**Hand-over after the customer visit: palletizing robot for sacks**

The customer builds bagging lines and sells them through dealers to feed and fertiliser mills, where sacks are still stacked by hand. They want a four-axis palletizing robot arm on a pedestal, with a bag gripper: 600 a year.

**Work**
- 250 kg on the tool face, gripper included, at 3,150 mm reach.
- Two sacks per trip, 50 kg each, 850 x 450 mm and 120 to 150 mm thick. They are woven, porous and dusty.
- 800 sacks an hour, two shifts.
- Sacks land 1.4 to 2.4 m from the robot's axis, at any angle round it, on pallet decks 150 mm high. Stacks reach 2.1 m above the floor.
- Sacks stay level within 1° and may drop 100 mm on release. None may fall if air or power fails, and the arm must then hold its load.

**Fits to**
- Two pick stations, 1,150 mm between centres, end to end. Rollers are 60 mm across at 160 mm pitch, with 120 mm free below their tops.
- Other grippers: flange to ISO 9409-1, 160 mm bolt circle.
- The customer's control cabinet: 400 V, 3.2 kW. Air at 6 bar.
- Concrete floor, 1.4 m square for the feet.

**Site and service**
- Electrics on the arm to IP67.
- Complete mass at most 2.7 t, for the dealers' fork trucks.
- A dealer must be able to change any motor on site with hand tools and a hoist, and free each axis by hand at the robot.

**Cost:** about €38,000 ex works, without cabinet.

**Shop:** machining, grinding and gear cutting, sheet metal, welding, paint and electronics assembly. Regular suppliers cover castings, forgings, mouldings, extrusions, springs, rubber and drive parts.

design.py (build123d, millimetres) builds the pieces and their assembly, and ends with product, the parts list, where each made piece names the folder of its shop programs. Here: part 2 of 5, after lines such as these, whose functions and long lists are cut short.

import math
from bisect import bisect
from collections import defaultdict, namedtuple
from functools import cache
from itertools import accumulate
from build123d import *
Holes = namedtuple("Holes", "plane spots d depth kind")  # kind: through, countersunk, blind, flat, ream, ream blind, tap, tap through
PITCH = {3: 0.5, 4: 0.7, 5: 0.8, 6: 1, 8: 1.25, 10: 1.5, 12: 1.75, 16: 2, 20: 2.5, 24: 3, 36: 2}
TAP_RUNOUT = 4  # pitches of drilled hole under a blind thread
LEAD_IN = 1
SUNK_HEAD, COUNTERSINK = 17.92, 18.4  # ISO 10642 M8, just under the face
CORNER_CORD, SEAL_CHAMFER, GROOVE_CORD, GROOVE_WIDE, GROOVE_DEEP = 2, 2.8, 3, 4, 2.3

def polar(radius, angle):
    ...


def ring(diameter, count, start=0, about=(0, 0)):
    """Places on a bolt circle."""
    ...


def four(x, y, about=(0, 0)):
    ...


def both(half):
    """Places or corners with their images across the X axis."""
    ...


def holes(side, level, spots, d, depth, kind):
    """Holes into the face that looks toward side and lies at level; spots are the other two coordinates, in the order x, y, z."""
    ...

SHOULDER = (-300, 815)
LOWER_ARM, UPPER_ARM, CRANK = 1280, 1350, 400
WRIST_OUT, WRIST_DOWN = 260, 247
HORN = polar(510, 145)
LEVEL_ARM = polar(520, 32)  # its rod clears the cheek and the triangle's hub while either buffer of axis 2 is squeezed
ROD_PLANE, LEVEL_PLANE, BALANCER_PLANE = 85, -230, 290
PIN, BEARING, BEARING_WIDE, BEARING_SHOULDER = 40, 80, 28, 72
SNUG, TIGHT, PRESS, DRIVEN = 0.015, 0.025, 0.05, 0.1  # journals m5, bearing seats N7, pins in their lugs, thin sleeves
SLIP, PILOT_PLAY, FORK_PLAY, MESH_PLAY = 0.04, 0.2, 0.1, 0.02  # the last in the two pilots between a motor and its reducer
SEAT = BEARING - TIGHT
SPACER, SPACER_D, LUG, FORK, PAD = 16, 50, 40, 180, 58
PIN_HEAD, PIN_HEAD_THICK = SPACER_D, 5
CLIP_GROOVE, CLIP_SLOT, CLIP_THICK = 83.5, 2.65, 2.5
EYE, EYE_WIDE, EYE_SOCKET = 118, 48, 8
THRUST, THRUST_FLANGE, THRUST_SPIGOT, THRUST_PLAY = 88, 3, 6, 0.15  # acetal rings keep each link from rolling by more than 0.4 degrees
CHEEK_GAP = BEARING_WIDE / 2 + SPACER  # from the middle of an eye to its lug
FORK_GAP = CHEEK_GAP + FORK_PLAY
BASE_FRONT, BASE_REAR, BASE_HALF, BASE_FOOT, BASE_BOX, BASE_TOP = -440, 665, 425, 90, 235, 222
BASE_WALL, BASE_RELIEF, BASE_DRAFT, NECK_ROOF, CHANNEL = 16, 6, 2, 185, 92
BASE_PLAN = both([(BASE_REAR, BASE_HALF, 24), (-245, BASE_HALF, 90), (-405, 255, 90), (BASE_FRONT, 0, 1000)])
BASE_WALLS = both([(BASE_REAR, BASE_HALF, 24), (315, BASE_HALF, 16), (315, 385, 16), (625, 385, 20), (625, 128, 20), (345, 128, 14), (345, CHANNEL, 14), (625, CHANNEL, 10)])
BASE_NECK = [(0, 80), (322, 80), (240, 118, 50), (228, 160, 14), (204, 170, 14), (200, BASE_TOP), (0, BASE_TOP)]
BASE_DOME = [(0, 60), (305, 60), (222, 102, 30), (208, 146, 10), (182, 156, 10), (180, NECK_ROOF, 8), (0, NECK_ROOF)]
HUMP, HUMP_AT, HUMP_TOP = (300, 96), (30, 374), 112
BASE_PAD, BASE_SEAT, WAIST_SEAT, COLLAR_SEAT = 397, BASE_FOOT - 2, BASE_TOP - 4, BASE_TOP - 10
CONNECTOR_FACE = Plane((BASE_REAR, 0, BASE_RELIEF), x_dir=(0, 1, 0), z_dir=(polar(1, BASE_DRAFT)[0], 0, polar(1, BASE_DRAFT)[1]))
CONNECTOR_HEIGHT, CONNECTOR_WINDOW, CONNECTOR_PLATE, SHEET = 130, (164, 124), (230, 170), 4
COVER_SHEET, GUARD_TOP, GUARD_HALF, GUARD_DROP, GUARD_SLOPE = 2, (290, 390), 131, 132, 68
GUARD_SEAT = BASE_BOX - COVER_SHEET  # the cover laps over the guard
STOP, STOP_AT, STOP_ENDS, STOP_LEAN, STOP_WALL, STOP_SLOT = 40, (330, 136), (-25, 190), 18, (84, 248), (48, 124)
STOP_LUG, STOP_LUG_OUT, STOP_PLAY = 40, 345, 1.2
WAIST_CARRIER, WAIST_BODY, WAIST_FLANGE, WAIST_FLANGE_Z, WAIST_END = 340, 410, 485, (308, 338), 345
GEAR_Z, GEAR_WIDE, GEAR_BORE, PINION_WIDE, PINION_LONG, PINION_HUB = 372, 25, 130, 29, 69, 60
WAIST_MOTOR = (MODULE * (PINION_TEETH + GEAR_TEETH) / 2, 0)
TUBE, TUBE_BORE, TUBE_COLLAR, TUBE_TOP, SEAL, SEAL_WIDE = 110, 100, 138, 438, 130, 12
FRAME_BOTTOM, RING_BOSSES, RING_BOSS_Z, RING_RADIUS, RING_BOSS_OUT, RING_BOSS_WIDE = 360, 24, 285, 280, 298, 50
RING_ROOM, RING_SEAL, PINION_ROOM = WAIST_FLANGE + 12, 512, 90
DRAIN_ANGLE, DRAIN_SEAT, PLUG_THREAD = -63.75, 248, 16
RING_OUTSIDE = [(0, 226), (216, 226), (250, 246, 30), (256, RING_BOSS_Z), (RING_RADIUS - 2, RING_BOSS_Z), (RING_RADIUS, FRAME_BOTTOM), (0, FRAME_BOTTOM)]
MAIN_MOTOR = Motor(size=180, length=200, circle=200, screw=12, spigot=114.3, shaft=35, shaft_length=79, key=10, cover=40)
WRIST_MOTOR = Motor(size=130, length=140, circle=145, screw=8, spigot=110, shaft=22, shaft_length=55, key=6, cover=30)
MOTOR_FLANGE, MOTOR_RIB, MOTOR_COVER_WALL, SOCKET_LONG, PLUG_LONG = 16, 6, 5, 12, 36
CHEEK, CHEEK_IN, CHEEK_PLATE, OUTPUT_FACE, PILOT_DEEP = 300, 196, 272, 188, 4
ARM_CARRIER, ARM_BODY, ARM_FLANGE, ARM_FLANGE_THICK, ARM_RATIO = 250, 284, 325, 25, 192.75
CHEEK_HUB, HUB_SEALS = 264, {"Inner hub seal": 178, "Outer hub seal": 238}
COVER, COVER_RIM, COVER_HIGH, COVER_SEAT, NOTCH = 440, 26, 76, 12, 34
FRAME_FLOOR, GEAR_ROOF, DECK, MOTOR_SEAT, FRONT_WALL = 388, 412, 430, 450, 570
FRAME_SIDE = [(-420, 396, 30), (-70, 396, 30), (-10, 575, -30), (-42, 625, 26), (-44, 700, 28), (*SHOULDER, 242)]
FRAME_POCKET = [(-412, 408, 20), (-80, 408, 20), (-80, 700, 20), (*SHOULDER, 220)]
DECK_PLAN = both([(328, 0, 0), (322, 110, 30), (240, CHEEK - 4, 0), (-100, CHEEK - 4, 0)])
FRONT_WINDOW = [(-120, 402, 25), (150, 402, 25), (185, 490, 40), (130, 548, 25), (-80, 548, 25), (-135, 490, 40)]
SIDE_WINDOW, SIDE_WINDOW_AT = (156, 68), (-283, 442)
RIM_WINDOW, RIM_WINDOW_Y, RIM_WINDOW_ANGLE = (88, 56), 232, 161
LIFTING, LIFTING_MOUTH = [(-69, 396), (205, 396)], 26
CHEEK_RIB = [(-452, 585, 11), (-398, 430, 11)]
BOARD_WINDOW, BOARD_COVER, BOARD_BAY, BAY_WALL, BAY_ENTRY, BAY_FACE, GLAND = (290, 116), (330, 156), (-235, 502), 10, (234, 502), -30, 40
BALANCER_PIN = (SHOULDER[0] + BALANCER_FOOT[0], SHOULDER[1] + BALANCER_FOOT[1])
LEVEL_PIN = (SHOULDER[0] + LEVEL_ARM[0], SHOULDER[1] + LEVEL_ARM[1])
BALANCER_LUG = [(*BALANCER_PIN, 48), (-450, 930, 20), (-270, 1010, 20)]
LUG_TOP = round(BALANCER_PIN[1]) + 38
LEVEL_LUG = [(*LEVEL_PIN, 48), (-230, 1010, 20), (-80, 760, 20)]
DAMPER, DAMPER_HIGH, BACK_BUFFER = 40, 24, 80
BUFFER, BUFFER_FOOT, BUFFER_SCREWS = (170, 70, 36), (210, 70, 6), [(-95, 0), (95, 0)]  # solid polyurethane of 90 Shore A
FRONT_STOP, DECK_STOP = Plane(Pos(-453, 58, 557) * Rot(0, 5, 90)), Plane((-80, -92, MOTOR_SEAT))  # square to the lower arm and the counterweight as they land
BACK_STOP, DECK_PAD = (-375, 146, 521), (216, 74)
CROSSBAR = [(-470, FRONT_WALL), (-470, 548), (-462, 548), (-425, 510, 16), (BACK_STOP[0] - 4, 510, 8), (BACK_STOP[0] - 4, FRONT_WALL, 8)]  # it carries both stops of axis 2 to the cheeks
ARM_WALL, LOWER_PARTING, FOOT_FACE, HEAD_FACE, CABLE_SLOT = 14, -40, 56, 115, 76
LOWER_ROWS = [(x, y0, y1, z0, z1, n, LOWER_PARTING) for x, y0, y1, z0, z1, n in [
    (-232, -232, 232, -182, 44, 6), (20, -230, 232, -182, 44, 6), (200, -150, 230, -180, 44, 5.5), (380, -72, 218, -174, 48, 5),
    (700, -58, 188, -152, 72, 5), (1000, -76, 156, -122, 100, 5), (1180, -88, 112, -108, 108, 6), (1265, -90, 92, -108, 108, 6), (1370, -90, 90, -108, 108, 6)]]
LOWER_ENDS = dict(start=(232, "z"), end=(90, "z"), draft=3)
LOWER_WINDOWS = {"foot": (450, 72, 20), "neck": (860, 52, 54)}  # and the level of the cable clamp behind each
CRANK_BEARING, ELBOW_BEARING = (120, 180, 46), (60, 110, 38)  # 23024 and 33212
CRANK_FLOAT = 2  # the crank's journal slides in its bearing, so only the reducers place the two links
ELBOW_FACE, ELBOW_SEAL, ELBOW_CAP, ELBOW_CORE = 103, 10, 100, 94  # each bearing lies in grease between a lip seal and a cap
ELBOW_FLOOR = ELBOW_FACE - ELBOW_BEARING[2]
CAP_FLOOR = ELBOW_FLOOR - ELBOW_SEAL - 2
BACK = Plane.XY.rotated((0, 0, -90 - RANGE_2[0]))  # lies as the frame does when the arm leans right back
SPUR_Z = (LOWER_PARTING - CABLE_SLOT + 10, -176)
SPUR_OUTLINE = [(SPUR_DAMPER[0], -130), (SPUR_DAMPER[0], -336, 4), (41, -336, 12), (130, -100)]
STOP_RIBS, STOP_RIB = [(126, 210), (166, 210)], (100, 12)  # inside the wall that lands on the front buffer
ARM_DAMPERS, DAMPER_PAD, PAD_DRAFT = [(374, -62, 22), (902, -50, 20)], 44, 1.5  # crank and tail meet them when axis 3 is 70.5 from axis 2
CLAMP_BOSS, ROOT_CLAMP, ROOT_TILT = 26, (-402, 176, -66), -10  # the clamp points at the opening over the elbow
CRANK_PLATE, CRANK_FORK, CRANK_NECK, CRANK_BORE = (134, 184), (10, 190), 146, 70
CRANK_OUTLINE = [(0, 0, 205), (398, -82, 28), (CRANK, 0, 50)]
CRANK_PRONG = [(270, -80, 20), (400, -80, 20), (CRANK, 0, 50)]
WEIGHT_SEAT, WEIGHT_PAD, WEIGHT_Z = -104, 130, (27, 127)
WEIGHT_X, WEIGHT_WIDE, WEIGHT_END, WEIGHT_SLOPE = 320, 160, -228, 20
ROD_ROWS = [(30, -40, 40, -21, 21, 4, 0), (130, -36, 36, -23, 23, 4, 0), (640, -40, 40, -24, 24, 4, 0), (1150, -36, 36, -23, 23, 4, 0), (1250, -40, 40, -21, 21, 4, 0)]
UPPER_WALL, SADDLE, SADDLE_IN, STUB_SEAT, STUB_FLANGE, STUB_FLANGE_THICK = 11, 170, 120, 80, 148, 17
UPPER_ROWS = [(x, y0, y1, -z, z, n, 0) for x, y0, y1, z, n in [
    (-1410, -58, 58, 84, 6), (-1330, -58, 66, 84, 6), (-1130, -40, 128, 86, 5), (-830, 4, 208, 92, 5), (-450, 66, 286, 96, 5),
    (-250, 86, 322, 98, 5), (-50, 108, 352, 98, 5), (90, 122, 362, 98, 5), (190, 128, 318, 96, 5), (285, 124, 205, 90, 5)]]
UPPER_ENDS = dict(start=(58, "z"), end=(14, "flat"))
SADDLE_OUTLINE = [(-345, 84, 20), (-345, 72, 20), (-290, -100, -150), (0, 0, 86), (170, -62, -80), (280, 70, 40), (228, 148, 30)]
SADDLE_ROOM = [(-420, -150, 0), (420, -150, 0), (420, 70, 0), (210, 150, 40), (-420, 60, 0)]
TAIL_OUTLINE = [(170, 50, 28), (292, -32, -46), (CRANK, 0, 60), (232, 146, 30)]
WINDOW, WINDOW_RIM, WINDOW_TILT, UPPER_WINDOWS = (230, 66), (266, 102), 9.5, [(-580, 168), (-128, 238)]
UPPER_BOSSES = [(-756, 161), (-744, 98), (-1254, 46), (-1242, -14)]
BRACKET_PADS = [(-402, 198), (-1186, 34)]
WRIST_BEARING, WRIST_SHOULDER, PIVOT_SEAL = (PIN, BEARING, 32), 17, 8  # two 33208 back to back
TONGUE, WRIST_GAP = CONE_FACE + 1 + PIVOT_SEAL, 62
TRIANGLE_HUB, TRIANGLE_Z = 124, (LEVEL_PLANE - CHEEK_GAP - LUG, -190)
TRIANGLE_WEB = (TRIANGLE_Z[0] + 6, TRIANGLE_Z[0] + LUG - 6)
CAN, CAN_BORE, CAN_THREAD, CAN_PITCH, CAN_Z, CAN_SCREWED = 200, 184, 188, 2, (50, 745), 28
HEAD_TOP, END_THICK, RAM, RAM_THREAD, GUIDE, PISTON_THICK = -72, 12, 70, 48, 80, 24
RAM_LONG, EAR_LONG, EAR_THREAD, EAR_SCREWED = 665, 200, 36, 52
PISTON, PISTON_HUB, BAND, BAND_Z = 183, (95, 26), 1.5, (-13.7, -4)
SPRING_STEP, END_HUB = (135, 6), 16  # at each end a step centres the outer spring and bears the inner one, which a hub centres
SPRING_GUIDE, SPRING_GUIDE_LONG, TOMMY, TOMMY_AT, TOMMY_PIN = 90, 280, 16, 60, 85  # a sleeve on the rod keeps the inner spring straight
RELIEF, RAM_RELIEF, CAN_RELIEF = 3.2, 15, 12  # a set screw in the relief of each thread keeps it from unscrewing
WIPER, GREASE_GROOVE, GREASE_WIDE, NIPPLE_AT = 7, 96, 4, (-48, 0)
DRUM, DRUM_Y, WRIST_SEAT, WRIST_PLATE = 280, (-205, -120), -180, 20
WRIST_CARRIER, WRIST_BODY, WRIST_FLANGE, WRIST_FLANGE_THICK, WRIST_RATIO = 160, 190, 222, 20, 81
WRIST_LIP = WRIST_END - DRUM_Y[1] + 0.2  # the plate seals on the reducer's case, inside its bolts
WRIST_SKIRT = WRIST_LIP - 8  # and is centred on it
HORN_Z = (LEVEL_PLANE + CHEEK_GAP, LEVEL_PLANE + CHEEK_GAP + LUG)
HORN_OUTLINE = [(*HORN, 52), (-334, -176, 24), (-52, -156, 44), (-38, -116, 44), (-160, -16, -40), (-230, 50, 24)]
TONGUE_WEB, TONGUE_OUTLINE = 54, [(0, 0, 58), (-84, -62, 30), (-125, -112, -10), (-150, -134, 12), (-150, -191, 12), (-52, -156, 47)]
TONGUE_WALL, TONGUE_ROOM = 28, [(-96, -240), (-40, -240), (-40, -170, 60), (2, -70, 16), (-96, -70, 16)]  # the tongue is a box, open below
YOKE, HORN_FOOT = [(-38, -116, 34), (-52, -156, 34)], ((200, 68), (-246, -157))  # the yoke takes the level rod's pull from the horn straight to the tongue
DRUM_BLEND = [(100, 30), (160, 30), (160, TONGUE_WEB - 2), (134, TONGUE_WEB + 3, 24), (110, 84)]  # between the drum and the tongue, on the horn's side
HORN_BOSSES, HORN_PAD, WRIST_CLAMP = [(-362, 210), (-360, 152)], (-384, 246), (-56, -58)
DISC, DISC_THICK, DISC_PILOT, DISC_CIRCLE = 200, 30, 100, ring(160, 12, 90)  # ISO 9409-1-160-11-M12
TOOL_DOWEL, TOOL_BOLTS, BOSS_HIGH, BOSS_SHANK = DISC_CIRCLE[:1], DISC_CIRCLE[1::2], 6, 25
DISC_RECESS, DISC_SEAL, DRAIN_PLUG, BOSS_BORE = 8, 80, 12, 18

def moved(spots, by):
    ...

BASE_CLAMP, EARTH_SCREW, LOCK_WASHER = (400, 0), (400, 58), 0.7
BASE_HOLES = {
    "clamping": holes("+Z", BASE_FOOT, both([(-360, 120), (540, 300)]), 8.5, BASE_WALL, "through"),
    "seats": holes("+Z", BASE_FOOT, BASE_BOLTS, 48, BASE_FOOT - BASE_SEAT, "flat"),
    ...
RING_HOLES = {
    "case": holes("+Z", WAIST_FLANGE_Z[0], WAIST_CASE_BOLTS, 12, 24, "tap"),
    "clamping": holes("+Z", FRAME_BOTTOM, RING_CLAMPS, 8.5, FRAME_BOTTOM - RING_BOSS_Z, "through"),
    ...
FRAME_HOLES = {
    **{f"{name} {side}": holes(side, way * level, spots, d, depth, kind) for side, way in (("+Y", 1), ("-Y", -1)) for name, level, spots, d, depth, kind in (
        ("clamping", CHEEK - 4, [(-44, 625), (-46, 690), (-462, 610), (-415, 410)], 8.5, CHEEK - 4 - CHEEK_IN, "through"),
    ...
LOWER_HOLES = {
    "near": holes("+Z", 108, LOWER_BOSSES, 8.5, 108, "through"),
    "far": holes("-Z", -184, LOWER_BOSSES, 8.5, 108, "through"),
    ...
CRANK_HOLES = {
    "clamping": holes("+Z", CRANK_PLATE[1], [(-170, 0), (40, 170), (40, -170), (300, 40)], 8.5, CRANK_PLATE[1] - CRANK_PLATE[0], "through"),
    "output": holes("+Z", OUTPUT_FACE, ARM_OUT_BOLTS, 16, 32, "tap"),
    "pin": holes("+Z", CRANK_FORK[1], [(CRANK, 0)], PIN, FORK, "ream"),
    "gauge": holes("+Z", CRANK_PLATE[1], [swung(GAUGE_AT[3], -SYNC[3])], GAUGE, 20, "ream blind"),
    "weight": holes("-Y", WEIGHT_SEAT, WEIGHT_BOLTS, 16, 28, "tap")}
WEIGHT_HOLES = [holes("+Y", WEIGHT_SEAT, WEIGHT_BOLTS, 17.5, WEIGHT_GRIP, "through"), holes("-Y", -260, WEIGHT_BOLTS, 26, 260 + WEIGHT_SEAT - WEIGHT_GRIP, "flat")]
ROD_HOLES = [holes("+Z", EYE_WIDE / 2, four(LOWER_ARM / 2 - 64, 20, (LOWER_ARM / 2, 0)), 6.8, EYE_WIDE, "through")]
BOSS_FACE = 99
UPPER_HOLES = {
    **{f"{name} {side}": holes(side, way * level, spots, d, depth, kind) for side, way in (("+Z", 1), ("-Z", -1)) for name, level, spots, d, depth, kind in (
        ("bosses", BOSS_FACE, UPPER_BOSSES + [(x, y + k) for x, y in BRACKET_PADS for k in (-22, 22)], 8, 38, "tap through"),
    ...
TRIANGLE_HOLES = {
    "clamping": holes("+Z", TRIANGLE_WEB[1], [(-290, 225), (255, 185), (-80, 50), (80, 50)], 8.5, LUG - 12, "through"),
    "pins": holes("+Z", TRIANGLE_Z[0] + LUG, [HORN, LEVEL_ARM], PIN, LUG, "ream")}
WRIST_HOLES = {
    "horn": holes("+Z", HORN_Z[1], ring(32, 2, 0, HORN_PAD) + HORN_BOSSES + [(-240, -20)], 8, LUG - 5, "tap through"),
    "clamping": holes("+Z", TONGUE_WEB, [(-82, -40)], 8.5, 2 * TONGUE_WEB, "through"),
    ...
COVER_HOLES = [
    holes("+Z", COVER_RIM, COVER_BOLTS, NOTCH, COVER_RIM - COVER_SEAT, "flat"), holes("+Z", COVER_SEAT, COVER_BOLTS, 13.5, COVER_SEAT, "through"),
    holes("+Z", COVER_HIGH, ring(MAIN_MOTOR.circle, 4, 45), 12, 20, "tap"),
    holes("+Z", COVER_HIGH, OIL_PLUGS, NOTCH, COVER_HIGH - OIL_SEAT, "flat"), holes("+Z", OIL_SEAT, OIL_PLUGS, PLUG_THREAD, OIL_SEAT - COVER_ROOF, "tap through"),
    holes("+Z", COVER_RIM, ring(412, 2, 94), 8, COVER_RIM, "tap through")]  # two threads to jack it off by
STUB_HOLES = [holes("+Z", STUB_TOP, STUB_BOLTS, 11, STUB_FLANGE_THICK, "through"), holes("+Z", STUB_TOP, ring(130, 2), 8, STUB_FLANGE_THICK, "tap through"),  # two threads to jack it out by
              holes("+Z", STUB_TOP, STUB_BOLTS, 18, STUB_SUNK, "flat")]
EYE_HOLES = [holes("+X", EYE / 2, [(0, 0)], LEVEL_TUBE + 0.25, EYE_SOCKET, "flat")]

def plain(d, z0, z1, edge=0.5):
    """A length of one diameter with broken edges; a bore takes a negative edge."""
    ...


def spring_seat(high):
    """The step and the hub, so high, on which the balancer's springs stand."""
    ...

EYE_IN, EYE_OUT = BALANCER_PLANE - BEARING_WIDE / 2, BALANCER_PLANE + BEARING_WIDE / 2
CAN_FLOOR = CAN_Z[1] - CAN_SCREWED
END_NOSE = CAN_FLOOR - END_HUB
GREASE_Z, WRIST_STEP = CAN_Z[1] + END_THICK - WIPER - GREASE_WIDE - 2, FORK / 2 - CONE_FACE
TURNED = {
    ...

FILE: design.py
    "Balancer end": ([*((d, CAN_FLOOR - z) for d, z in reversed(spring_seat(END_HUB))), (CAN_THREAD - 3, CAN_FLOOR), (CAN_THREAD, CAN_FLOOR + 1.5), (CAN_THREAD, CAN_Z[1] - CAN_RELIEF),
                      (CAN_THREAD - RELIEF, CAN_Z[1] - CAN_RELIEF), (CAN_THREAD - RELIEF, CAN_Z[1]), (CAN, CAN_Z[1]), (CAN, CAN_Z[1] + END_THICK - 3), (CAN - 6, CAN_Z[1] + END_THICK)],
                     [(GUIDE + 2, END_NOSE), (GUIDE, END_NOSE + 1), (GUIDE, GREASE_Z), (GREASE_GROOVE, GREASE_Z), (GREASE_GROOVE, GREASE_Z + GREASE_WIDE), (GUIDE, GREASE_Z + GREASE_WIDE),
                      (GUIDE, CAN_Z[1] + END_THICK - 1), (GUIDE + 2, CAN_Z[1] + END_THICK)]),
    "Guide bush": (plain(GUIDE + DRIVEN, END_NOSE + 1, GREASE_Z, 1), plain(RAM + 0.2, END_NOSE + 1, GREASE_Z, -1)),
    "Piston": ([(PISTON - 4, -PISTON_THICK), (PISTON, 2 - PISTON_THICK), (PISTON, BAND_Z[0]), (CAN_BORE - 2 * BAND, BAND_Z[0]), (CAN_BORE - 2 * BAND, BAND_Z[1]), (PISTON, BAND_Z[1]), (PISTON, -1), (PISTON - 2, 0),
                *spring_seat(PISTON_HUB[1])], [(RAM_THREAD, -PISTON_THICK), (RAM_THREAD, PISTON_HUB[1])]),
    "Balancer rod": ([(RAM_THREAD - 3, -PISTON_THICK), (RAM_THREAD, 1.5 - PISTON_THICK), (RAM_THREAD, PISTON_HUB[1] - RAM_RELIEF), (RAM_THREAD - RELIEF, PISTON_HUB[1] - RAM_RELIEF), (RAM_THREAD - RELIEF, PISTON_HUB[1]),
                      *plain(RAM, PISTON_HUB[1], RAM_LONG, 1), (EAR_THREAD - RELIEF, RAM_LONG), (EAR_THREAD - RELIEF, RAM_LONG + RAM_RELIEF), (EAR_THREAD, RAM_LONG + RAM_RELIEF),
                      (EAR_THREAD, RAM_LONG + EAR_SCREWED - 1.5), (EAR_THREAD - 3, RAM_LONG + EAR_SCREWED)], None),
    "Wrist plate": ([(WRIST_FLANGE + 2, WRIST_SKIRT), (WRIST_FLANGE + 3.6, WRIST_SKIRT + 1), (WRIST_FLANGE + 3.6, 0), (DRUM, 0), (DRUM, WRIST_PLATE - 3), (DRUM - 6, WRIST_PLATE)],
                    [(WRIST_BODY + 2, WRIST_SKIRT), (WRIST_BODY, WRIST_SKIRT + 1), (WRIST_BODY, WRIST_LIP), (WRIST_CARRIER + 10, WRIST_LIP), (WRIST_CARRIER + 10, WRIST_LIP + 3), (WRIST_MOTOR.spigot, WRIST_LIP + 3),
                     (WRIST_MOTOR.spigot, WRIST_PLATE - SEAL_CHAMFER), (WRIST_MOTOR.spigot + 2 * SEAL_CHAMFER, WRIST_PLATE)]),
    "Centring boss": ([*plain(DISC_PILOT - PILOT_PLAY, -BOSS_HIGH, 0, 1), (BOSS_SHANK + PRESS, 0), (BOSS_SHANK + PRESS, 17), (BOSS_SHANK - 2, 18)], [(BOSS_BORE, -BOSS_HIGH), (BOSS_BORE, 18)]),
    "Tool disc": ([*plain(DISC, 0, DISC_THICK + PILOT_DEEP, 1)],
                  [(DISC_PILOT + 2, 0), (DISC_PILOT, 1), (DISC_PILOT, DISC_RECESS), (PLUG_THREAD - PITCH[PLUG_THREAD], DISC_RECESS), (PLUG_THREAD - PITCH[PLUG_THREAD], DISC_THICK),
                   (WRIST_CARRIER, DISC_THICK), (WRIST_CARRIER, DISC_THICK + PILOT_DEEP - 1), (WRIST_CARRIER + 2, DISC_THICK + PILOT_DEEP)])}
END_HOLES = [holes("+Z", CAN_Z[1] + END_THICK, ring(150, 2, 45), 14, 12, "blind"), holes("+Z", CAN_Z[1] + END_THICK, [NIPPLE_AT], 6, 7, "tap")]  # for a pin spanner, and the grease nipple
CAN_HOLES = [holes("-X", -CAN / 2, [(0, CAN_Z[0] + CAN_RELIEF - 4), (0, CAN_Z[1] - CAN_RELIEF + 4)], 6, 7, "tap through")]
PISTON_HOLES = [holes("+X", PISTON_HUB[0] / 2, [(0, PISTON_HUB[1] - RAM_RELIEF + 5)], 8, 25, "tap through"), holes("-Z", -PISTON_THICK, ring(120, 2, 90), 14, PISTON_THICK, "through")]  # the spanner's holes also pass the air
RAM_HOLES = [holes("+X", RAM / 2, [(0, TOMMY_AT)], TOMMY, RAM, "through")]  # for a tommy bar, and then the pin of the spring guide; it never reaches the bush
SPRING_GUIDE_HOLES = [holes("+X", SPRING_GUIDE / 2, [(0, TOMMY_AT)], TOMMY, SPRING_GUIDE, "through")]


# Flowing bodies

def section(x, y0, y1, z0, z1, n, mid, slope, side):
    """The outline across X at x: y0 to y1 wide at height mid, z0 to z1 high. n: 2 an ellipse, 3 full, 6 nearly square; (above, below) if they differ. Both halves lean in from mid by slope, the draft."""
    y, half, edges = (y0 + y1) / 2, (y1 - y0) / 2, []
    for high, power in zip((z1 - mid, z0 - mid), n if isinstance(n, tuple) else (n, n)):
        if abs(high) < 1e-6:
            edges.append(Edge.make_line((x, y1, mid), (x, y0, mid)))
            continue
        lean = min(slope * abs(high), 0.6 * half)
        turns = [k * math.pi / 400 for k in range(401)]
        rise = [abs(math.sin(t)) ** (2 / power) if 0 < k < 400 else 0 for k, t in enumerate(turns)]
        fine = [Vector(x, y + (half - lean * r) * math.copysign(abs(math.cos(t)) ** (2 / power), math.cos(t)), mid + high * r) for t, r in zip(turns, rise)]
        run = [0, *accumulate((b - a).length for a, b in zip(fine, fine[1:]))]
        spots = [(bisect(run, s := run[-1] * k / 12) - 1, s) for k in range(1, 12)]
        points = [fine[0], *(fine[i] + (fine[i + 1] - fine[i]) * ((s - run[i]) / (run[i + 1] - run[i])) for i, s in spots), fine[-1]]
        ways = [Vector(0, -lean, way * high).normalized() * (run[-1] / 12) for way in (1, -1)]
        edges.append(Edge.make_spline(points, ways, parameters=list(range(13)), scale=False))
    return Wire([edges[side < 0], Edge.make_line((x, y0, mid), (x, y1, mid))] if side else edges)


def rounded(s, depth, how):
    """Rows that close the end s over depth: a "dome", a barrel about "y" or "z" (which narrows at its tip, for draft), or "flat" with an edge of that radius."""
    x, y0, y1, z0, z1, n, mid = s
    y, out = (y0 + y1) / 2, []
    for f in (0.12, 0.2, 0.3, 0.4, 0.5, 0.6, 0.7, 0.8, 0.87, 0.93, 0.97, 0.99, 1):
        fy, fz = {"dome": (f, f), "y": (1, f), "z": (f, 1 - (1 - f) ** 4 * 1.3), "flat": (1, 1)}[how]
        edge = abs(depth) * (1 - f) * (how == "flat")
        out.append((x + depth * (1 - math.sqrt(1 - f * f)), y + (y0 - y) * fy + edge, y + (y1 - y) * fy - edge, mid + (z0 - mid) * fz + edge, mid + (z1 - mid) * fz - edge, n, mid))
    return out


def even(rows):
    """Rows at even steps, on curves that pass through the given ones and never overshoot them: a loft through uneven sections bulges."""
    flat = [(*r[:5], *(r[5] if isinstance(r[5], tuple) else (r[5], r[5])), r[6]) for r in rows]
    steps = [math.hypot(b[0] - a[0], max(abs(v - u) for u, v in zip(a[1:5], b[1:5]))) for a, b in zip(flat, flat[1:])]
    rates = [[(v - u) / h for u, v in zip(a, b)] for a, b, h in zip(flat, flat[1:], steps)]
    slopes = [rates[0], *([2 * p * q / (p + q) if p * q > 0 else 0 for p, q in zip(a, b)] for a, b in zip(rates, rates[1:])), rates[-1]]
    out, count = [], min(max(round(sum(steps) / 15), 20), 40)
    for i in range(count):
        s, k = i * sum(steps) / (count - 1), 0
        while k < len(steps) - 1 and s > steps[k]:
            s, k = s - steps[k], k + 1
        t, h = s / steps[k], steps[k]
        r = [(1 + 2 * t) * (1 - t) ** 2 * a + t * (1 - t) ** 2 * h * p + t * t * (3 - 2 * t) * b + t * t * (t - 1) * h * q for a, b, p, q in zip(flat[k], flat[k + 1], slopes[k], slopes[k + 1])]
        out.append((*r[:5], (r[5], r[6]), r[7]))
    return out


def laid(rows, wall, start, end, past):
    rows = [(*r[:5], r[5] if len(r) > 5 else 2.5, r[6] if len(r) > 6 else (r[3] + r[4]) / 2) for r in rows]
    if wall:
        slope = lambda k, i: (rows[min(k + 1, len(rows) - 1)][i] - rows[max(k - 1, 0)][i]) / (rows[min(k + 1, len(rows) - 1)][0] - rows[max(k - 1, 0)][0])
        rows = [(r[0], *(r[i] + wall * math.hypot(1, slope(k, i)) * (1 if i % 2 else -1) for i in range(1, 5)), *r[5:]) for k, r in enumerate(rows)]
    for way, how in ((1, start), (-1, end)):
        first, rest = (rows[0], rows[1:]) if way > 0 else (rows[-1], rows[-2::-1])
        first = (first[0] + way * (wall if how else -past * bool(wall)), *first[1:])
        rows = ((rounded(first, way * max(how[0] - wall, 1), how[1]) if how else [first]) + rest)[::way]
    return even(rows)


def body(rows, wall=0.0, start=None, end=None, side=0, past=1.0, draft=1.5, at=Plane.XY):
    """A smooth solid along X through rows (x, y0, y1, z0, z1, n, mid); n and mid may be left off; mid = z0 (a flat bottom) is for solid bodies with square or dome ends only.
    start, end: (depth, "dome", "y", "z" or "flat") closes that end inside the first or last x, round or with an edge radius, and the next row lies further in than depth; None cuts it square and leaves it open.
    With wall: the room inside, which runs past an open end. side: 1 or -1 gives only what lies above or below mid; a room then reaches 1 past it, so that a half shell is the one less the other. at: where X, Y and Z lie."""
    rows = [(*r[:6], r[6] - side * bool(wall)) for r in laid(rows, wall, start, end, past)]
    near = [(rows[max(k - 1, 0)], rows[min(k + 1, len(rows) - 1)]) for k in range(len(rows))]
    steep = [min(math.hypot(1, max(abs(b[1] - a[1]), abs(b[2] - a[2])) / (b[0] - a[0])), 4) for a, b in near]
    return Solid.make_loft([at * section(*r, math.tan(math.radians(draft)) * s, side) for r, s in zip(rows, steep)])


# Sketches and features

def outline(corners):
    """A face through corners (x, y) or (x, y, radius)."""
    with BuildSketch(mode=Mode.PRIVATE) as sketch:
        points = [c[:2] for c in corners]
        turn = sum(a[0] * b[1] - a[1] * b[0] for a, b in zip(points, points[1:] + points[:1]))
        Polygon(*(points if turn > 0 else points[::-1]), align=None)
        for x, y, radius in (c for c in corners if len(c) > 2 and c[2]):
            fillet(sketch.vertices().sort_by_distance((x, y, 0))[0], radius)
    return sketch.face()


def belt(circles):
    """The face inside a belt that runs anticlockwise round the circles."""
    spans = []
    for (x0, y0, r0), (x1, y1, r1) in zip(circles, circles[1:] + circles[:1]):
        out = math.degrees(math.atan2(y1 - y0, x1 - x0) - math.acos((r0 - r1) / math.hypot(x1 - x0, y1 - y0)))
        spans.append((Vector(x0, y0) + Vector(polar(r0, out)), Vector(x1, y1) + Vector(polar(r1, out))))
    with BuildSketch(mode=Mode.PRIVATE) as sketch:
        with BuildLine():
            for (a, b), (c, _) in zip(spans, spans[1:] + spans[:1]):
                Line(a, b)
                TangentArc(b, c, tangent=b - a)
        make_face()
    return sketch.face()


def slot(at, size, angle=0):
    reach = polar((size[0] - size[1]) / 2, angle)
    return belt([(at[0] + way * reach[0], at[1] + way * reach[1], size[1] / 2) for way in (-1, 1)])


def panel(size, radius, at=(0, 0)):
    return outline([(x, y, radius) for x, y in four(size[0] / 2, size[1] / 2, at)])


def prism(face, z0, z1, taper=0, plane=Plane.XY, mode=Mode.ADD):
    """The face, extruded from z0 to z1 of the plane; with taper it narrows toward z1."""
    return extrude(plane.offset(z0) * face, abs(z1 - z0), dir=plane.z_dir * math.copysign(1, z1 - z0), mode=mode) if not taper else \
        extrude(plane.offset(z0) * (face if z1 > z0 else -face), abs(z1 - z0), taper=taper, mode=mode)


def disc(d, z0, z1, at=(0, 0), plane=Plane.XY, mode=Mode.ADD):
    with Locations(plane * Pos(*at, (z0 + z1) / 2)):
        Cylinder(d / 2, abs(z1 - z0), mode=mode)


def bore(d, z0, z1, at=(0, 0), plane=Plane.XY, lead=LEAD_IN):
    """A seat with a lead-in at z0."""
    disc(d, z0, z1, at, plane, Mode.SUBTRACT)
    with Locations(plane * Pos(*at, z0) * Rot(180 * (z1 < z0), 0, 0)):
        Cone(d / 2 + lead, d / 2 - 1, lead + 1, align=(Align.CENTER, Align.CENTER, Align.MIN), mode=Mode.SUBTRACT)


def seal_groove(d, z, way):
    """An O-ring's groove round Z, into the face at z that looks that way."""
    spin(four(GROOVE_WIDE / 2, GROOVE_DEEP / 2, (d / 2, z - way * GROOVE_DEEP / 2)), Mode.SUBTRACT)


def boss(d, root, face, at=(0, 0), stock=0, draft=3, plane=Plane.XY, mode=Mode.ADD):
    """A cast boss, d across at its face; stock is what the foundry leaves on that face."""
    slope, high = math.tan(math.radians(draft)), abs(face - root)
    with Locations(plane * Pos(*at, root) * Rot(180 * (face < root), 0, 0)):
        Cone(d / 2 + high * slope, d / 2 - stock * slope, high + stock, align=(Align.CENTER, Align.CENTER, Align.MIN), mode=mode)


def block(x, y, z, mode=Mode.ADD):
    with Locations((sum(x) / 2, sum(y) / 2, sum(z) / 2)):
        Box(abs(x[1] - x[0]), abs(y[1] - y[0]), abs(z[1] - z[0]), mode=mode)


def spin(corners, mode=Mode.ADD):
    """Corners (radius, z), revolved about Z."""
    revolve(Plane.XZ * outline(corners), Axis.Z, mode=mode)


def lathe(outside, inside=None):
    inside = inside or [(0, outside[0][1]), (0, outside[-1][1])]
    spin([(d / 2, *rest) for d, *rest in [*outside, *reversed(inside)]])


def slab(face, z0, parting, z1, edge, draft=2, plane=Plane.XY):
    """A cast plate with draft to both sides of its parting, and round edges."""
    with BuildPart(mode=Mode.PRIVATE) as plate:
        for z in {z0, z1} - {parting}:
            prism(face, parting, z, draft)
        fillet([e for e in plate.edges() if any(all(abs((e @ t).Z - z) < 0.01 for t in (0, 0.5, 1)) for z in {z0, z1} - {parting})], edge)
    return plane * plate.part


def drill(rows):
    """Cuts rows of Holes. A blind thread stands on its tapping hole."""
    for plane, spots, d, depth, kind in rows:
        core = (d - PITCH[d]) / 2 if kind == "tap" else d / 2
        floor = depth + TAP_RUNOUT * PITCH[d] if kind == "tap" else depth
        point = core / math.tan(math.radians(59)) if kind in ("tap", "blind", "ream blind") and d < 26 else 0
        mouth = [(COUNTERSINK / 2, 0), (d / 2, (d - COUNTERSINK) / 2)] if kind == "countersunk" else [(d / 2, 0)]
        corners = [(0, 0), *mouth, (d / 2, -depth), *([(core, -depth), (core, -floor)] if kind == "tap" else []), (0, -floor - point)]
        tool = Solid.revolve(Plane.XZ * outline(corners), 360, Axis.Z)
        with Locations(*(plane * Pos(x, y) for x, y in spots)):
            add(tool, mode=Mode.SUBTRACT)


def eye_seat(at=(0, 0), plane=Plane.XY):
    """The seat of a rod-end bearing, between a shoulder and a retaining ring."""
    disc(BEARING_SHOULDER, -EYE_WIDE, EYE_WIDE, at, plane, Mode.SUBTRACT)
    bore(SEAT, EYE_WIDE / 2, -BEARING_WIDE / 2, at, plane)
    disc(CLIP_GROOVE, BEARING_WIDE / 2, BEARING_WIDE / 2 + CLIP_SLOT, at, plane, Mode.SUBTRACT)


# Castings. Each is its skin less its room, which a core forms; stock is left where it is machined.

@cache
def base_skin(stock=0):
    with BuildPart() as skin:
        add(slab(outline(BASE_PLAN), BASE_RELIEF, BASE_RELIEF, BASE_FOOT, 10, BASE_DRAFT))
        add(slab(outline(BASE_WALLS), BASE_RELIEF, BASE_RELIEF, BASE_BOX, 4, BASE_DRAFT))
        spin([(r, z + stock * (z == BASE_TOP), *rest) for r, z, *rest in BASE_NECK])
        for angle in range(45, 360, 90):
            prism(slot(polar(BASE_PAD, angle), (166, 60), angle + 90), BASE_RELIEF, -stock, 5)
        add(slab(panel(STOP_WALL, 12, (STOP_AT[0], 0)), BASE_RELIEF, BASE_RELIEF, GUARD_SEAT, 4, BASE_DRAFT))
        block((GUARD_TOP[0], GUARD_TOP[1] + 2), (-GUARD_HALF, GUARD_HALF), (GUARD_SEAT, BASE_BOX), Mode.SUBTRACT)
        for x, y in both([HUMP_AT]):
            add(slab(slot((x, y), HUMP), BASE_RELIEF, BASE_RELIEF, HUMP_TOP, 8, BASE_DRAFT))
            prism(slot((x, y), (250, 56)), HUMP_TOP + 1, BASE_FOOT, 8, mode=Mode.SUBTRACT)
    return skin.part


@cache
def base_room(stock=0):
    roof = BASE_FOOT - BASE_WALL
    with BuildPart() as room:
        prism(Face(outline(BASE_PLAN).outer_wire().offset_2d(-BASE_WALL - 4)), -40, roof)
        for angle in range(45, 360, 90):
            prism(slot(polar(BASE_PAD, angle), (156, 50), angle + 90), -stock, roof, mode=Mode.SUBTRACT)
            prism(slot(polar(300, angle), (180, BASE_WALL), angle), 16, roof, mode=Mode.SUBTRACT)
        for way in (1, -1):
            prism(slot((0, way * 410), (90, 54)), 24, roof, mode=Mode.SUBTRACT)
        spin(BASE_DOME)
        disc(TUBE - 2 * stock, NECK_ROOF, BASE_TOP + 40)
        prism(panel((250, 2 * CHANNEL - 4), 16, (498, 0)), 0, BASE_BOX + 30)
        flank = lambda z: ((STOP / 2 + abs(z) * math.sin(math.radians(STOP_LEAN))) / math.cos(math.radians(STOP_LEAN)), STOP_AT[1] + z)
        prism(outline([(y, z) for z, y in both([flank(z)[::-1] for z in (-70, 0, 130)])]), STOP_AT[0] - STOP / 2 - STOP_PLAY, STOP_AT[0] + STOP / 2 + STOP_PLAY, plane=Plane.YZ)
        prism(panel(CONNECTOR_WINDOW, 12, (0, CONNECTOR_HEIGHT)), -60, 40, plane=CONNECTOR_FACE)
        prism(outline([(-130, roof), (-90, BASE_RELIEF), (90, BASE_RELIEF), (130, roof), (104, roof), (76, 26), (-76, 26), (-104, roof)]),
              BASE_CLAMP[0] - 20, BASE_CLAMP[0] + 20, plane=Plane.YZ, mode=Mode.SUBTRACT)
    return room.part


def make_base():
    with BuildPart() as base:
        add(base_skin())
        add(base_room(), mode=Mode.SUBTRACT)
        bore(WAIST_CARRIER, BASE_TOP, WAIST_SEAT)
        bore(TUBE_COLLAR + PILOT_PLAY, WAIST_SEAT, COLLAR_SEAT, lead=SEAL_CHAMFER)
        bore(TUBE, COLLAR_SEAT, NECK_ROOF)
        drill(BASE_HOLES.values())
    return base.part


@cache
def waist_ring_skin(stock=0):
    low, top = RING_OUTSIDE[0][1], FRAME_BOTTOM + stock
    with BuildPart() as skin:
        spin([(r, z + stock * (z == FRAME_BOTTOM), *rest) for r, z, *rest in RING_OUTSIDE])
        boss(2 * RING_OUTSIDE[1][0], low + 1, low, stock=stock)
        lug = prism(panel((40, RING_BOSS_WIDE), 7, (RING_BOSS_OUT - 20, 0)), top, RING_BOSS_Z, 1.5, mode=Mode.PRIVATE)
        with PolarLocations(0, RING_BOSSES, 7.5):
            add(lug)
        prism(panel((80, STOP_LUG), 7, (40 - STOP_LUG_OUT, 0)), top, RING_BOSS_Z, 1.5)
    return skin.part


def make_waist_ring():
    with BuildPart() as housing:
        add(waist_ring_skin())
        bore(RING_ROOM, FRAME_BOTTOM, WAIST_FLANGE_Z[0])
        bore(WAIST_BODY, WAIST_FLANGE_Z[0], BASE_TOP, lead=SEAL_CHAMFER)
        seal_groove(RING_SEAL, FRAME_BOTTOM, 1)
        drill(RING_HOLES.values())
    return housing.part

@cache
def frame_skin(stock=0):
    side, wall, lug = Plane.XZ, CHEEK - 4, BALANCER_PLANE - CHEEK_GAP
    with BuildPart() as skin:
        prism(outline([(0, 366), (wall, 372), (wall, 420), (CHEEK_IN, DECK), (-CHEEK_IN, DECK), (-wall, 420), (-wall, 372)]), -100, 340, plane=Plane.YZ)
        prism(outline(DECK_PLAN), FRAME_BOTTOM, MOTOR_SEAT, mode=Mode.INTERSECT)
        add(slab(belt(FRAME_SIDE), -wall, 0, wall, 12, 1.2, side))
        disc(2 * RING_RADIUS + 10, FRAME_BOTTOM - stock, FRAME_FLOOR)
        prism(panel((196, 196), 24, WAIST_MOTOR), DECK - 10, MOTOR_SEAT + stock, 3)
        prism(slot((80, 130), (76, 36)), DECK - 10, MOTOR_SEAT + stock, 3)
        prism(panel(DECK_PAD, 8), DECK - 10 - MOTOR_SEAT, 0, 3, DECK_STOP)
        add(slab(belt(BALANCER_LUG), lug - LUG + 3, lug - LUG + 3, lug - 3, 6, plane=side))
        add(slab(belt(LEVEL_LUG), 3 - wall, LUG - CHEEK - 3, LUG - CHEEK - 3, 6, plane=side))
        for at, middle in ((BALANCER_PIN, lug - LUG / 2), (LEVEL_PIN, LUG / 2 - CHEEK)):
            for way in (1, -1):
                boss(PAD, middle, middle + way * LUG / 2, at, stock, plane=side)
        for way in (1, -1):
            boss(COVER, way * (wall - 2), way * CHEEK, SHOULDER, stock, plane=side)
            prism(panel((340, 44), 8, (66, 396)), way * (wall - 14), way * (CHEEK - 1), 3, side)
        prism(panel(BOARD_COVER, 10, BOARD_BAY), 2 - wall, -CHEEK - stock, 3, side)
        prism(panel((120, 66), 6, (-330, 522)), wall - 1, wall + 3, 10, side)  # pad for the rating plate
        prism(belt(CHEEK_RIB), wall - 1, wall + 3, 30, side)
    return skin.part


@cache
def frame_room(stock=0):
    side = Plane.XZ
    with BuildPart() as room:
        prism(belt(FRAME_POCKET), -CHEEK_PLATE, CHEEK_PLATE, plane=side)
        fillet(room.edges().filter_by(lambda e: abs(e.center().Y) > CHEEK_PLATE - 1), 6)
        for way in (1, -1):
            boss(ARM_FLANGE + 10, way * CHEEK_PLATE, way * CHEEK_HUB, SHOULDER, draft=45, plane=side, mode=Mode.SUBTRACT)
        prism(outline([(-600, FRONT_WALL), (-420, FRONT_WALL), (-380, DECK), (360, DECK), (360, 500), (140, 1190), (-600, 1190)]), -CHEEK_IN, CHEEK_IN, plane=side)
        block((-500, -452), (-CHEEK, CHEEK), (FRONT_WALL - 22, FRONT_WALL), Mode.SUBTRACT)
        disc(2 * RING_RADIUS + 10, FRAME_BOTTOM, DECK, mode=Mode.SUBTRACT)
        prism(panel((196, 196), 24, WAIST_MOTOR), DECK - 10, MOTOR_SEAT + stock, 3, mode=Mode.SUBTRACT)
        prism(slot((80, 130), (76, 36)), DECK - 10, MOTOR_SEAT + stock, 3, mode=Mode.SUBTRACT)
        prism(panel(DECK_PAD, 8), DECK - 10 - MOTOR_SEAT, 0, 3, DECK_STOP, Mode.SUBTRACT)
        disc(ARM_BODY - 2 * stock, -CHEEK - 40, CHEEK + 40, SHOULDER, side)
        prism(slot(SIDE_WINDOW_AT, SIDE_WINDOW), CHEEK_PLATE - 10, CHEEK + 40, plane=side)
        prism(slot((0, RIM_WINDOW_Y), RIM_WINDOW), 205, 255, plane=Plane(side.location * Pos(*SHOULDER) * Rot(0, 0, RIM_WINDOW_ANGLE) * Plane.YZ.location))
        prism(panel((BOARD_WINDOW[0] + 2 * BAY_WALL + 20, 2 * BOARD_WINDOW[1]), 22, (BOARD_BAY[0] + 10, BOARD_BAY[1] - BOARD_WINDOW[1] / 2 + BAY_WALL)), -CHEEK_IN, -CHEEK, plane=side, mode=Mode.SUBTRACT)
        prism(outline(FRONT_WINDOW), -600, -400, plane=Plane.YZ)
        prism(outline(CROSSBAR), -CHEEK, CHEEK, plane=side, mode=Mode.SUBTRACT)
        prism(panel((BUFFER_FOOT[0] + 8, 160), 4), 0, 30, plane=FRONT_STOP)
        prism(panel((BACK_BUFFER + 36, BACK_BUFFER + 8), 12, (BACK_STOP[1] + 14, BACK_STOP[2])), BACK_STOP[0], BACK_STOP[0] - 36, plane=Plane.YZ, mode=Mode.SUBTRACT)
    return room.part


@cache
def gear_room():
    with BuildPart() as room:
        spin([(0, 320), (250, 320), (250, GEAR_ROOF, 10), (0, GEAR_ROOF)])
        disc(PINION_ROOM, GEAR_Z - 5, DECK + 60, WAIST_MOTOR)
        disc(TUBE + 6, GEAR_ROOF - 1, DECK + 30)
    return room.part


@cache
def board_room():
    with BuildPart() as room:
        prism(panel(BOARD_WINDOW, 12, BOARD_BAY), -CHEEK_IN - BAY_WALL, -CHEEK - 40, plane=Plane.XZ)
    return room.part


def make_frame():
    with BuildPart() as frame:
        add(frame_skin())
        add(frame_room(), mode=Mode.SUBTRACT)
        add(gear_room(), mode=Mode.SUBTRACT)
        add(board_room(), mode=Mode.SUBTRACT)
        for way in (1, -1):
            bore(ARM_BODY, way * CHEEK, way * CHEEK_HUB, SHOULDER, Plane.XZ, SEAL_CHAMFER)
            for at in LIFTING:
                bore(20, way * (CHEEK - 1), way * CHEEK_PLATE, at, Plane.XZ, (LIFTING_MOUTH - 20) / 2)
        block((-460, -300), (-CHEEK, 0), (LUG_TOP, LUG_TOP + 20), Mode.SUBTRACT)  # a flat to stand on
        bore(SEAL, GEAR_ROOF, GEAR_ROOF + SEAL_WIDE)
        bore(MAIN_MOTOR.spigot, MOTOR_SEAT, MOTOR_SEAT - 10, WAIST_MOTOR, lead=SEAL_CHAMFER)
        drill(FRAME_HOLES.values())
    return frame.part


@cache
def lower_arm_skin(stock=0):
    with BuildPart() as skin:
        add(body(LOWER_ROWS, **LOWER_ENDS))
        boss(ARM_CARRIER + 30, -150, -OUTPUT_FACE - PILOT_DEEP, stock=stock)
        boss(CRANK_BEARING[1] + 44, 10, FOOT_FACE, stock=stock)
        prism(outline(SPUR_OUTLINE), SPUR_Z[0] + 2, SPUR_Z[1], 1.5, BACK)
        for x, y, z in ARM_DAMPERS:
            floor, lean = z - DAMPER_PAD / 2, DAMPER_PAD / 2 * math.tan(math.radians(PAD_DRAFT))
            prism(panel((DAMPER_PAD + 16, 60), 0, (x, y - 23)), z + 100, floor, PAD_DRAFT, mode=Mode.SUBTRACT)
            prism(panel((DAMPER_PAD, 20), 0, (x, y - lean + 10)), floor, floor + DAMPER_PAD, PAD_DRAFT)
        for way in (1, -1):
            boss(ELBOW_BEARING[1] + 30, LOWER_PARTING, way * HEAD_FACE, (LOWER_ARM, 0), stock, 1.5)
    return skin.part


@cache
def lower_arm_room():
    with BuildPart() as room:
        add(body(LOWER_ROWS[:-2], ARM_WALL, start=LOWER_ENDS["start"], end=(30, "flat")))
        boss(ARM_CARRIER - 6, -OUTPUT_FACE, 46 - OUTPUT_FACE, draft=20, mode=Mode.SUBTRACT)
        boss(CRANK_BEARING[1] + 30, FOOT_FACE, 2, draft=20, mode=Mode.SUBTRACT)
        for x, y, z in ARM_DAMPERS:
            prism(panel((DAMPER_PAD + 42, 80), 12, (x, y - 16)), z - DAMPER, z + 100, mode=Mode.SUBTRACT)
        for at in STOP_RIBS:
            prism(slot(at, STOP_RIB, 90), -OUTPUT_FACE, FOOT_FACE, mode=Mode.SUBTRACT)
        disc(140, -240, 0)
        disc(CRANK_BEARING[1] - 14, 0, 100)
        disc(ELBOW_CORE, -160, 160, (LOWER_ARM, 0))
        for *at, seat in LOWER_WINDOWS.values():
            boss(CLAMP_BOSS, seat + 30, seat, at, draft=10, mode=Mode.SUBTRACT)
            prism(slot(at, (160, 80), -3), -220, -60)
        prism(outline([(0, 0), polar(300, 170), polar(380, 215), polar(380, 270), polar(320, 318)]), LOWER_PARTING - CABLE_SLOT + 10, LOWER_PARTING + 10)
        prism(outline([(1130, -45), (1230, -45), (1265, -130), (1420, -130), (1420, 130), (1265, 130), (1230, 55), (1130, 55)]), LOWER_PARTING - 4, -LOWER_PARTING + 4)
    return room.part


def make_lower_arm():
    with BuildPart() as arm:
        add(lower_arm_skin())
        add(lower_arm_room(), mode=Mode.SUBTRACT)
        bore(ARM_CARRIER, -OUTPUT_FACE - PILOT_DEEP, -OUTPUT_FACE)
        for d in HUB_SEALS.values():
            seal_groove(d, -OUTPUT_FACE, -1)
        bore(CRANK_BEARING[1] - TIGHT, FOOT_FACE, FOOT_FACE - CRANK_BEARING[2])
        for way in (1, -1):
            bore(ELBOW_BEARING[1] - TIGHT, way * HEAD_FACE, way * ELBOW_FLOOR, (LOWER_ARM, 0))
            bore(ELBOW_CAP, way * ELBOW_FLOOR, way * CAP_FLOOR, (LOWER_ARM, 0))
        drill(LOWER_HOLES.values())
    return arm.part


def fork_gap(corners, at, middle, half, stock):
    """The room between two prongs, less the pads that the spacers bear on."""
    with BuildPart(mode=Mode.PRIVATE) as gap:
        prism(outline(corners), middle - half - 3, middle + half + 3)
        for way in (1, -1):
            boss(PAD, middle + way * (half + 4), middle + way * half, at, stock, mode=Mode.SUBTRACT)
    return gap.part


@cache
def crank_skin(stock=0):
    inner, outer = CRANK_PLATE
    with BuildPart() as skin:
        add(slab(belt(CRANK_OUTLINE), inner, inner, outer, 8))
        add(slab(belt(CRANK_PRONG), CRANK_FORK[0] + 5, inner, inner, 8, 1.2))
        prism(panel((WEIGHT_PAD, 28), 4, (WEIGHT_X, WEIGHT_SEAT + 10)), inner, WEIGHT_Z[0], 1.2)
        boss(ARM_CARRIER + 30, outer - 1, OUTPUT_FACE + PILOT_DEEP, stock=stock)
        boss(CRANK_NECK - 10, inner, FOOT_FACE + CRANK_FLOAT, stock=stock)
        boss(CRANK_BEARING[0] + 6, FOOT_FACE + CRANK_FLOAT, FOOT_FACE - CRANK_BEARING[2], stock=stock, draft=2)
        boss(PAD + 12, outer - 1, CRANK_FORK[1], (CRANK, 0), stock)
        boss(PAD + 12, CRANK_FORK[0] + 6, CRANK_FORK[0], (CRANK, 0), stock)
    return skin.part


@cache
def crank_room(stock=0):
    with BuildPart() as room:
        add(fork_gap([(220, -64), (490, -64), (490, 90), (220, 90)], (CRANK, 0), ROD_PLANE, FORK_GAP, stock))
        disc(CRANK_BORE, -20, 230)
    return room.part


def make_crank():
    journal, end, root = (CRANK_BEARING[0] - SLIP) / 2, FOOT_FACE - CRANK_BEARING[2], FOOT_FACE + CRANK_FLOAT
    with BuildPart() as crank:
        add(crank_skin())
        add(crank_room(), mode=Mode.SUBTRACT)
        spin([(journal - LEAD_IN, end), (journal + 9, end), (journal + 9, root), (journal, root), (journal, end + LEAD_IN)], Mode.SUBTRACT)
        bore(ARM_CARRIER, OUTPUT_FACE + PILOT_DEEP, OUTPUT_FACE)
        for d in HUB_SEALS.values():
            seal_groove(d, OUTPUT_FACE, 1)
        block((WEIGHT_X - WEIGHT_PAD / 2, CRANK), (WEIGHT_SEAT, WEIGHT_SEAT - 10), (0, CRANK_PLATE[0]), Mode.SUBTRACT)
        drill(CRANK_HOLES.values())
    return crank.part


def make_counterweight():
    half, rise = WEIGHT_WIDE / 2, WEIGHT_WIDE / 2 * math.tan(math.radians(WEIGHT_SLOPE))
    with BuildPart() as weight:
        prism(outline(moved([(-half, WEIGHT_SEAT), (-half, WEIGHT_END - rise), (half, WEIGHT_END + rise), (half, WEIGHT_SEAT)], (WEIGHT_X, 0))), *WEIGHT_Z)
        drill(WEIGHT_HOLES)
    return weight.part


@cache
def parallel_rod_skin(stock=0):
    with BuildPart() as skin:
        add(body(ROD_ROWS))
        for x in (0, LOWER_ARM):
            for way in (1, -1):
                boss(EYE - 8, 0, way * EYE_WIDE / 2, (x, 0), stock)
    return skin.part


def make_parallel_rod():
    with BuildPart() as rod:
        add(parallel_rod_skin())
        for x in (0, LOWER_ARM):
            eye_seat((x, 0))
        drill(ROD_HOLES)
    return rod.part


@cache
def upper_arm_skin(stock=0):
    with BuildPart() as skin:
        add(slab(belt(SADDLE_OUTLINE), 6 - SADDLE, 0, SADDLE - 6, 10, 1.5))
        add(slab(belt(TAIL_OUTLINE), SADDLE - FORK + 4, 0, SADDLE - 4, 5, 1.2))
        add(body(UPPER_ROWS, **UPPER_ENDS))
        boss(PAD + 14, 100, SADDLE, (CRANK, 0), stock)
        boss(PAD + 14, 0, SADDLE - FORK, (CRANK, 0), stock)
        boss(30, SADDLE - 8, SADDLE, UPPER_HOLES["lifting"].spots[0], draft=10)
        for way in (1, -1):
            boss(STUB_FLANGE + 6, way * 150, way * SADDLE, stock=stock)
            boss(PAD + 28, way * 40, way * FORK / 2, (-UPPER_ARM, 0), stock)
            for at in UPPER_BOSSES:
                boss(26, way * 70, way * BOSS_FACE, at, draft=8)
            for at in BRACKET_PADS:
                prism(slot(at, (82, 36), 90), way * 72, way * BOSS_FACE, 8)
    return skin.part


@cache
def upper_arm_room(stock=0):
    with BuildPart() as room:
        prism(outline(SADDLE_ROOM), -SADDLE_IN, SADDLE_IN)
        prism(outline([(215, -100), (480, -100), (480, 200), (215, 200)]), SADDLE - FORK - 10, SADDLE, mode=Mode.SUBTRACT)
        add(fork_gap([(150, -110), (500, -110), (500, 66), (330, 66), (250, 130), (150, 130)], (CRANK, 0), ROD_PLANE, FORK_GAP, stock))
        add(fork_gap([(-1460, -110), (-1275, -110), (-1275, 130), (-1460, 130)], (-UPPER_ARM, 0), 0, WRIST_GAP, stock))
        prism(panel((230, 110), 40, (-45, 0)), -190, -60, plane=Plane.XZ)  # cable way
        add(body([(-1300, *UPPER_ROWS[1][1:]), *((x, max(y0, 120 + x / 7), *rest) for x, y0, *rest in UPPER_ROWS[2:-1]), (235, 148, 272, -93, 93, 5, 0)], UPPER_WALL, end=(24, "flat")))
        for at in UPPER_WINDOWS:
            prism(slot(at, WINDOW, WINDOW_TILT), -140, 140)
            for way in (1, -1):
                prism(slot(at, WINDOW_RIM, WINDOW_TILT), way * 102, way * 140)
                prism(slot(at, WINDOW_RIM, WINDOW_TILT), way * 102, way * 84, 50)
        boss(CLAMP_BOSS, -BOSS_FACE, ROOT_CLAMP[2], ROOT_CLAMP[:2], draft=10, mode=Mode.SUBTRACT)
    return room.part


def make_upper_arm():
    with BuildPart() as arm:
        add(upper_arm_skin())
        add(upper_arm_room(), mode=Mode.SUBTRACT)
        for way in (1, -1):
            bore(STUB_SEAT, way * SADDLE, 0)
        drill(UPPER_HOLES.values())
    return arm.part


@cache
def triangle_skin(stock=0):
    middle = sum(TRIANGLE_WEB) / 2
    with BuildPart() as skin:
        add(slab(belt([(0, 0, 78), (*LEVEL_ARM, 48), (*HORN, 48)]), TRIANGLE_WEB[0], middle, TRIANGLE_WEB[1], 6))
        for z in TRIANGLE_WEB:
            prism(belt([(0, 120, 30), (190, 215, 22), (-215, 240, 22)]), z, middle, 4, mode=Mode.SUBTRACT)
        for z in TRIANGLE_Z:
            boss(TRIANGLE_HUB - 8, middle, z, stock=stock)
        for at in (HORN, LEVEL_ARM):
            for way in (1, -1):
                boss(PAD + 12, middle, middle + way * LUG / 2, at, stock)
    return skin.part


def make_triangle():
    with BuildPart() as triangle:
        add(triangle_skin())
        disc(BEARING_SHOULDER, *TRIANGLE_Z, mode=Mode.SUBTRACT)
        bore(SEAT, TRIANGLE_Z[0], TRIANGLE_Z[0] + BEARING_WIDE)
        bore(SEAT, TRIANGLE_Z[1], TRIANGLE_Z[1] - BEARING_WIDE)
        drill(TRIANGLE_HOLES.values())
    return triangle.part


UPRIGHT = Plane((-WRIST_OUT, 0, 0), x_dir=(1, 0, 0), z_dir=(0, 1, 0))  # axis 6, in the wrist housing


@cache
def wrist_housing_skin(stock=0):
    back, front = HORN_Z
    with BuildPart() as skin:
        add(slab(belt(TONGUE_OUTLINE), -TONGUE_WEB, 0, TONGUE_WEB, 8))
        disc(DRUM, DRUM_Y[0], DRUM_Y[1] + stock, plane=UPRIGHT)
        prism(panel(HORN_FOOT[0], 16, HORN_FOOT[1]), -60, back + 12, 1.5)
        prism(belt(YOKE), 0, back + 12, 1.5)
        prism(outline(DRUM_BLEND), DRUM_Y[0] + 12, DRUM_Y[1] - 2, plane=UPRIGHT)
        add(slab(belt(HORN_OUTLINE), back + 5, front - 5, front - 5, 6))
        prism(belt([(-342, 236, 5), (-232, 56, 5)]), front - 6, front, 10)  # rib
        for way in (1, -1):
            boss(BEARING + 20, 0, way * TONGUE, stock=stock)
            boss(PAD, back + LUG / 2, back + LUG / 2 + way * LUG / 2, HORN, stock)
        for at in HORN_BOSSES:
            boss(24, front - 6, front, at, draft=10)
        prism(slot(HORN_PAD, (54, 22)), front - 6, front, 10)
        boss(20, 0, -TONGUE, WRIST_CLAMP)
    return skin.part


@cache
def wrist_housing_room():
    return slab(outline(TONGUE_ROOM), TONGUE_WALL - TONGUE_WEB, 0, TONGUE_WEB - TONGUE_WALL, 10)


def make_wrist_housing():
    with BuildPart() as housing:
        add(wrist_housing_skin())
        add(wrist_housing_room(), mode=Mode.SUBTRACT)
        bore(WRIST_FLANGE + 4, DRUM_Y[1], WRIST_SEAT, plane=UPRIGHT, lead=SEAL_CHAMFER)
        bore(WRIST_BODY, WRIST_SEAT, DRUM_Y[0], plane=UPRIGHT)
        disc(BEARING_SHOULDER, -TONGUE, TONGUE, mode=Mode.SUBTRACT)
        for way in (1, -1):
            bore(SEAT, way * TONGUE, way * WRIST_SHOULDER)
        drill(WRIST_HOLES.values())
    return housing.part


EAR_ROWS = [(30, -42, 42, -20, 20, 3, 0), (80, -42, 42, -22, 22, 3, 0), (125, -44, 44, -27, 27, 2.5, 0), (168, -46, 46, -43, 43, 2, 0), (EAR_LONG + 6, -46, 46, -46, 46, 2, 0)]
EAR_END = Plane.YZ.offset(EAR_LONG)


@cache
def balancer_ear_skin(stock=0):
    with BuildPart() as skin:
        add(body(EAR_ROWS))
        split(bisect_by=EAR_END.offset(stock), keep=Keep.BOTTOM)
        for way in (1, -1):
            boss(EYE - 8, 0, way * EYE_WIDE / 2, stock=stock)
    return skin.part


EAR_HOLES = [Holes(EAR_END, [(0, 0)], EAR_THREAD, EAR_SCREWED + 4, "tap"), holes("-Z", -46, [(EAR_LONG - RAM_RELIEF + 5, 0)], 8, 29, "tap through")]


def make_balancer_ear():
    with BuildPart() as ear:
        add(balancer_ear_skin())
        eye_seat()
        drill(EAR_HOLES)
    return ear.part


def eight(half, diagonal, radius):
    """The corners of a square whose own are cut off at diagonal from its middle."""
    cut = diagonal * math.sqrt(2) - half
    return both([(half, cut, radius), (cut, half, radius), (-cut, half, radius), (-half, cut, radius)])


def motor_corners(motor, less=0):
    return eight(motor.size / 2 - less, (motor.circle - 1.5 * motor.screw) / 2 - 2 - less, 14 - less)


def gasket_window(motor):
    return eight(motor.size / 2 - MOTOR_COVER_WALL, motor.size / 2 - 18, 3)


def octagon(motor, less=0):
    return outline(motor_corners(motor, less))


def cover_screws(motor):
    return ring(motor.size - 22, 4, 45)


def motor_cover_skin(motor, stock=0):
    return slab(octagon(motor), -stock, -stock, motor.cover, 6)


def motor_cover_room(motor, stock=0):
    with BuildPart() as room:
        prism(octagon(motor, MOTOR_COVER_WALL), -stock, motor.cover - MOTOR_COVER_WALL, 2)
        for angle in range(45, 360, 90):
            prism(slot(polar(motor.size / 2, angle), (36, 14), angle), -stock, motor.cover, mode=Mode.SUBTRACT)
    return room.part


def motor_cover_holes(motor):
    return [holes("+Z", motor.cover, cover_screws(motor), 10, motor.cover - 24, "flat"), holes("-Z", 0, cover_screws(motor), 5.5, 24, "through")]


def make_motor_cover(motor=MAIN_MOTOR):
    with BuildPart() as cover:
        add(motor_cover_skin(motor))
        add(motor_cover_room(motor), mode=Mode.SUBTRACT)
        drill(motor_cover_holes(motor))
    return cover.part


def make_wrist_motor_cover():
    return make_motor_cover(WRIST_MOTOR)


# Turned pieces

def turned(name, rows=()):
    with BuildPart() as piece:
        lathe(*TURNED[name])
        drill(rows)
    return piece.part


def make_rod_pin():
    return turned("Rod pin")


def make_fork_pin():
    return turned("Fork pin", [holes("+Z", FORK, [(0, 0)], 10, 20, "tap")])


def make_wrist_pin():
    return turned("Wrist pin")


def make_pin_washer():
    return turned("Pin washer")


def make_spacer():
    return turned("Spacer")


def make_wrist_spacer():
    return turned("Wrist spacer")


def make_small_thrust_ring():
    return turned("Small thrust ring")


def make_large_thrust_ring():
    return turned("Large thrust ring")


def make_triangle_sleeve():
    return turned("Triangle sleeve")


def make_wrist_sleeve():
    return turned("Wrist sleeve")


def make_balancer_shaft():
    return turned("Balancer shaft", STUB_HOLES + [holes("+Z", EYE_OUT, [(0, 0)], 10, 20, "tap")])


def make_triangle_shaft():
    return turned("Triangle shaft", STUB_HOLES)


def make_rod_eye():
    return turned("Rod eye", EYE_HOLES)


def make_cable_tube():
    return turned("Cable tube")


def make_gear_cover():
    return turned("Gear cover", COVER_HOLES)


def make_balancer_tube():
    return turned("Balancer tube", CAN_HOLES)


def make_balancer_head():
    with BuildPart() as head:
        lathe(*TURNED["Balancer head"])
        for d, floor in ((THRUST + 4, -EYE_WIDE / 2), (SEAT, BEARING_WIDE / 2), (BEARING_SHOULDER, BEARING_WIDE / 2 + 2), (PIN_HEAD + 1, BEARING_WIDE / 2 + 6), (20, CAN)):
            disc(d, -CAN, floor, plane=Plane.YZ, mode=Mode.SUBTRACT)
        disc(CLIP_GROOVE, -BEARING_WIDE / 2 - CLIP_SLOT, -BEARING_WIDE / 2, plane=Plane.YZ, mode=Mode.SUBTRACT)
    return head.part


def make_balancer_end():
    return turned("Balancer end", END_HOLES)


def make_guide_bush():
    return turned("Guide bush")
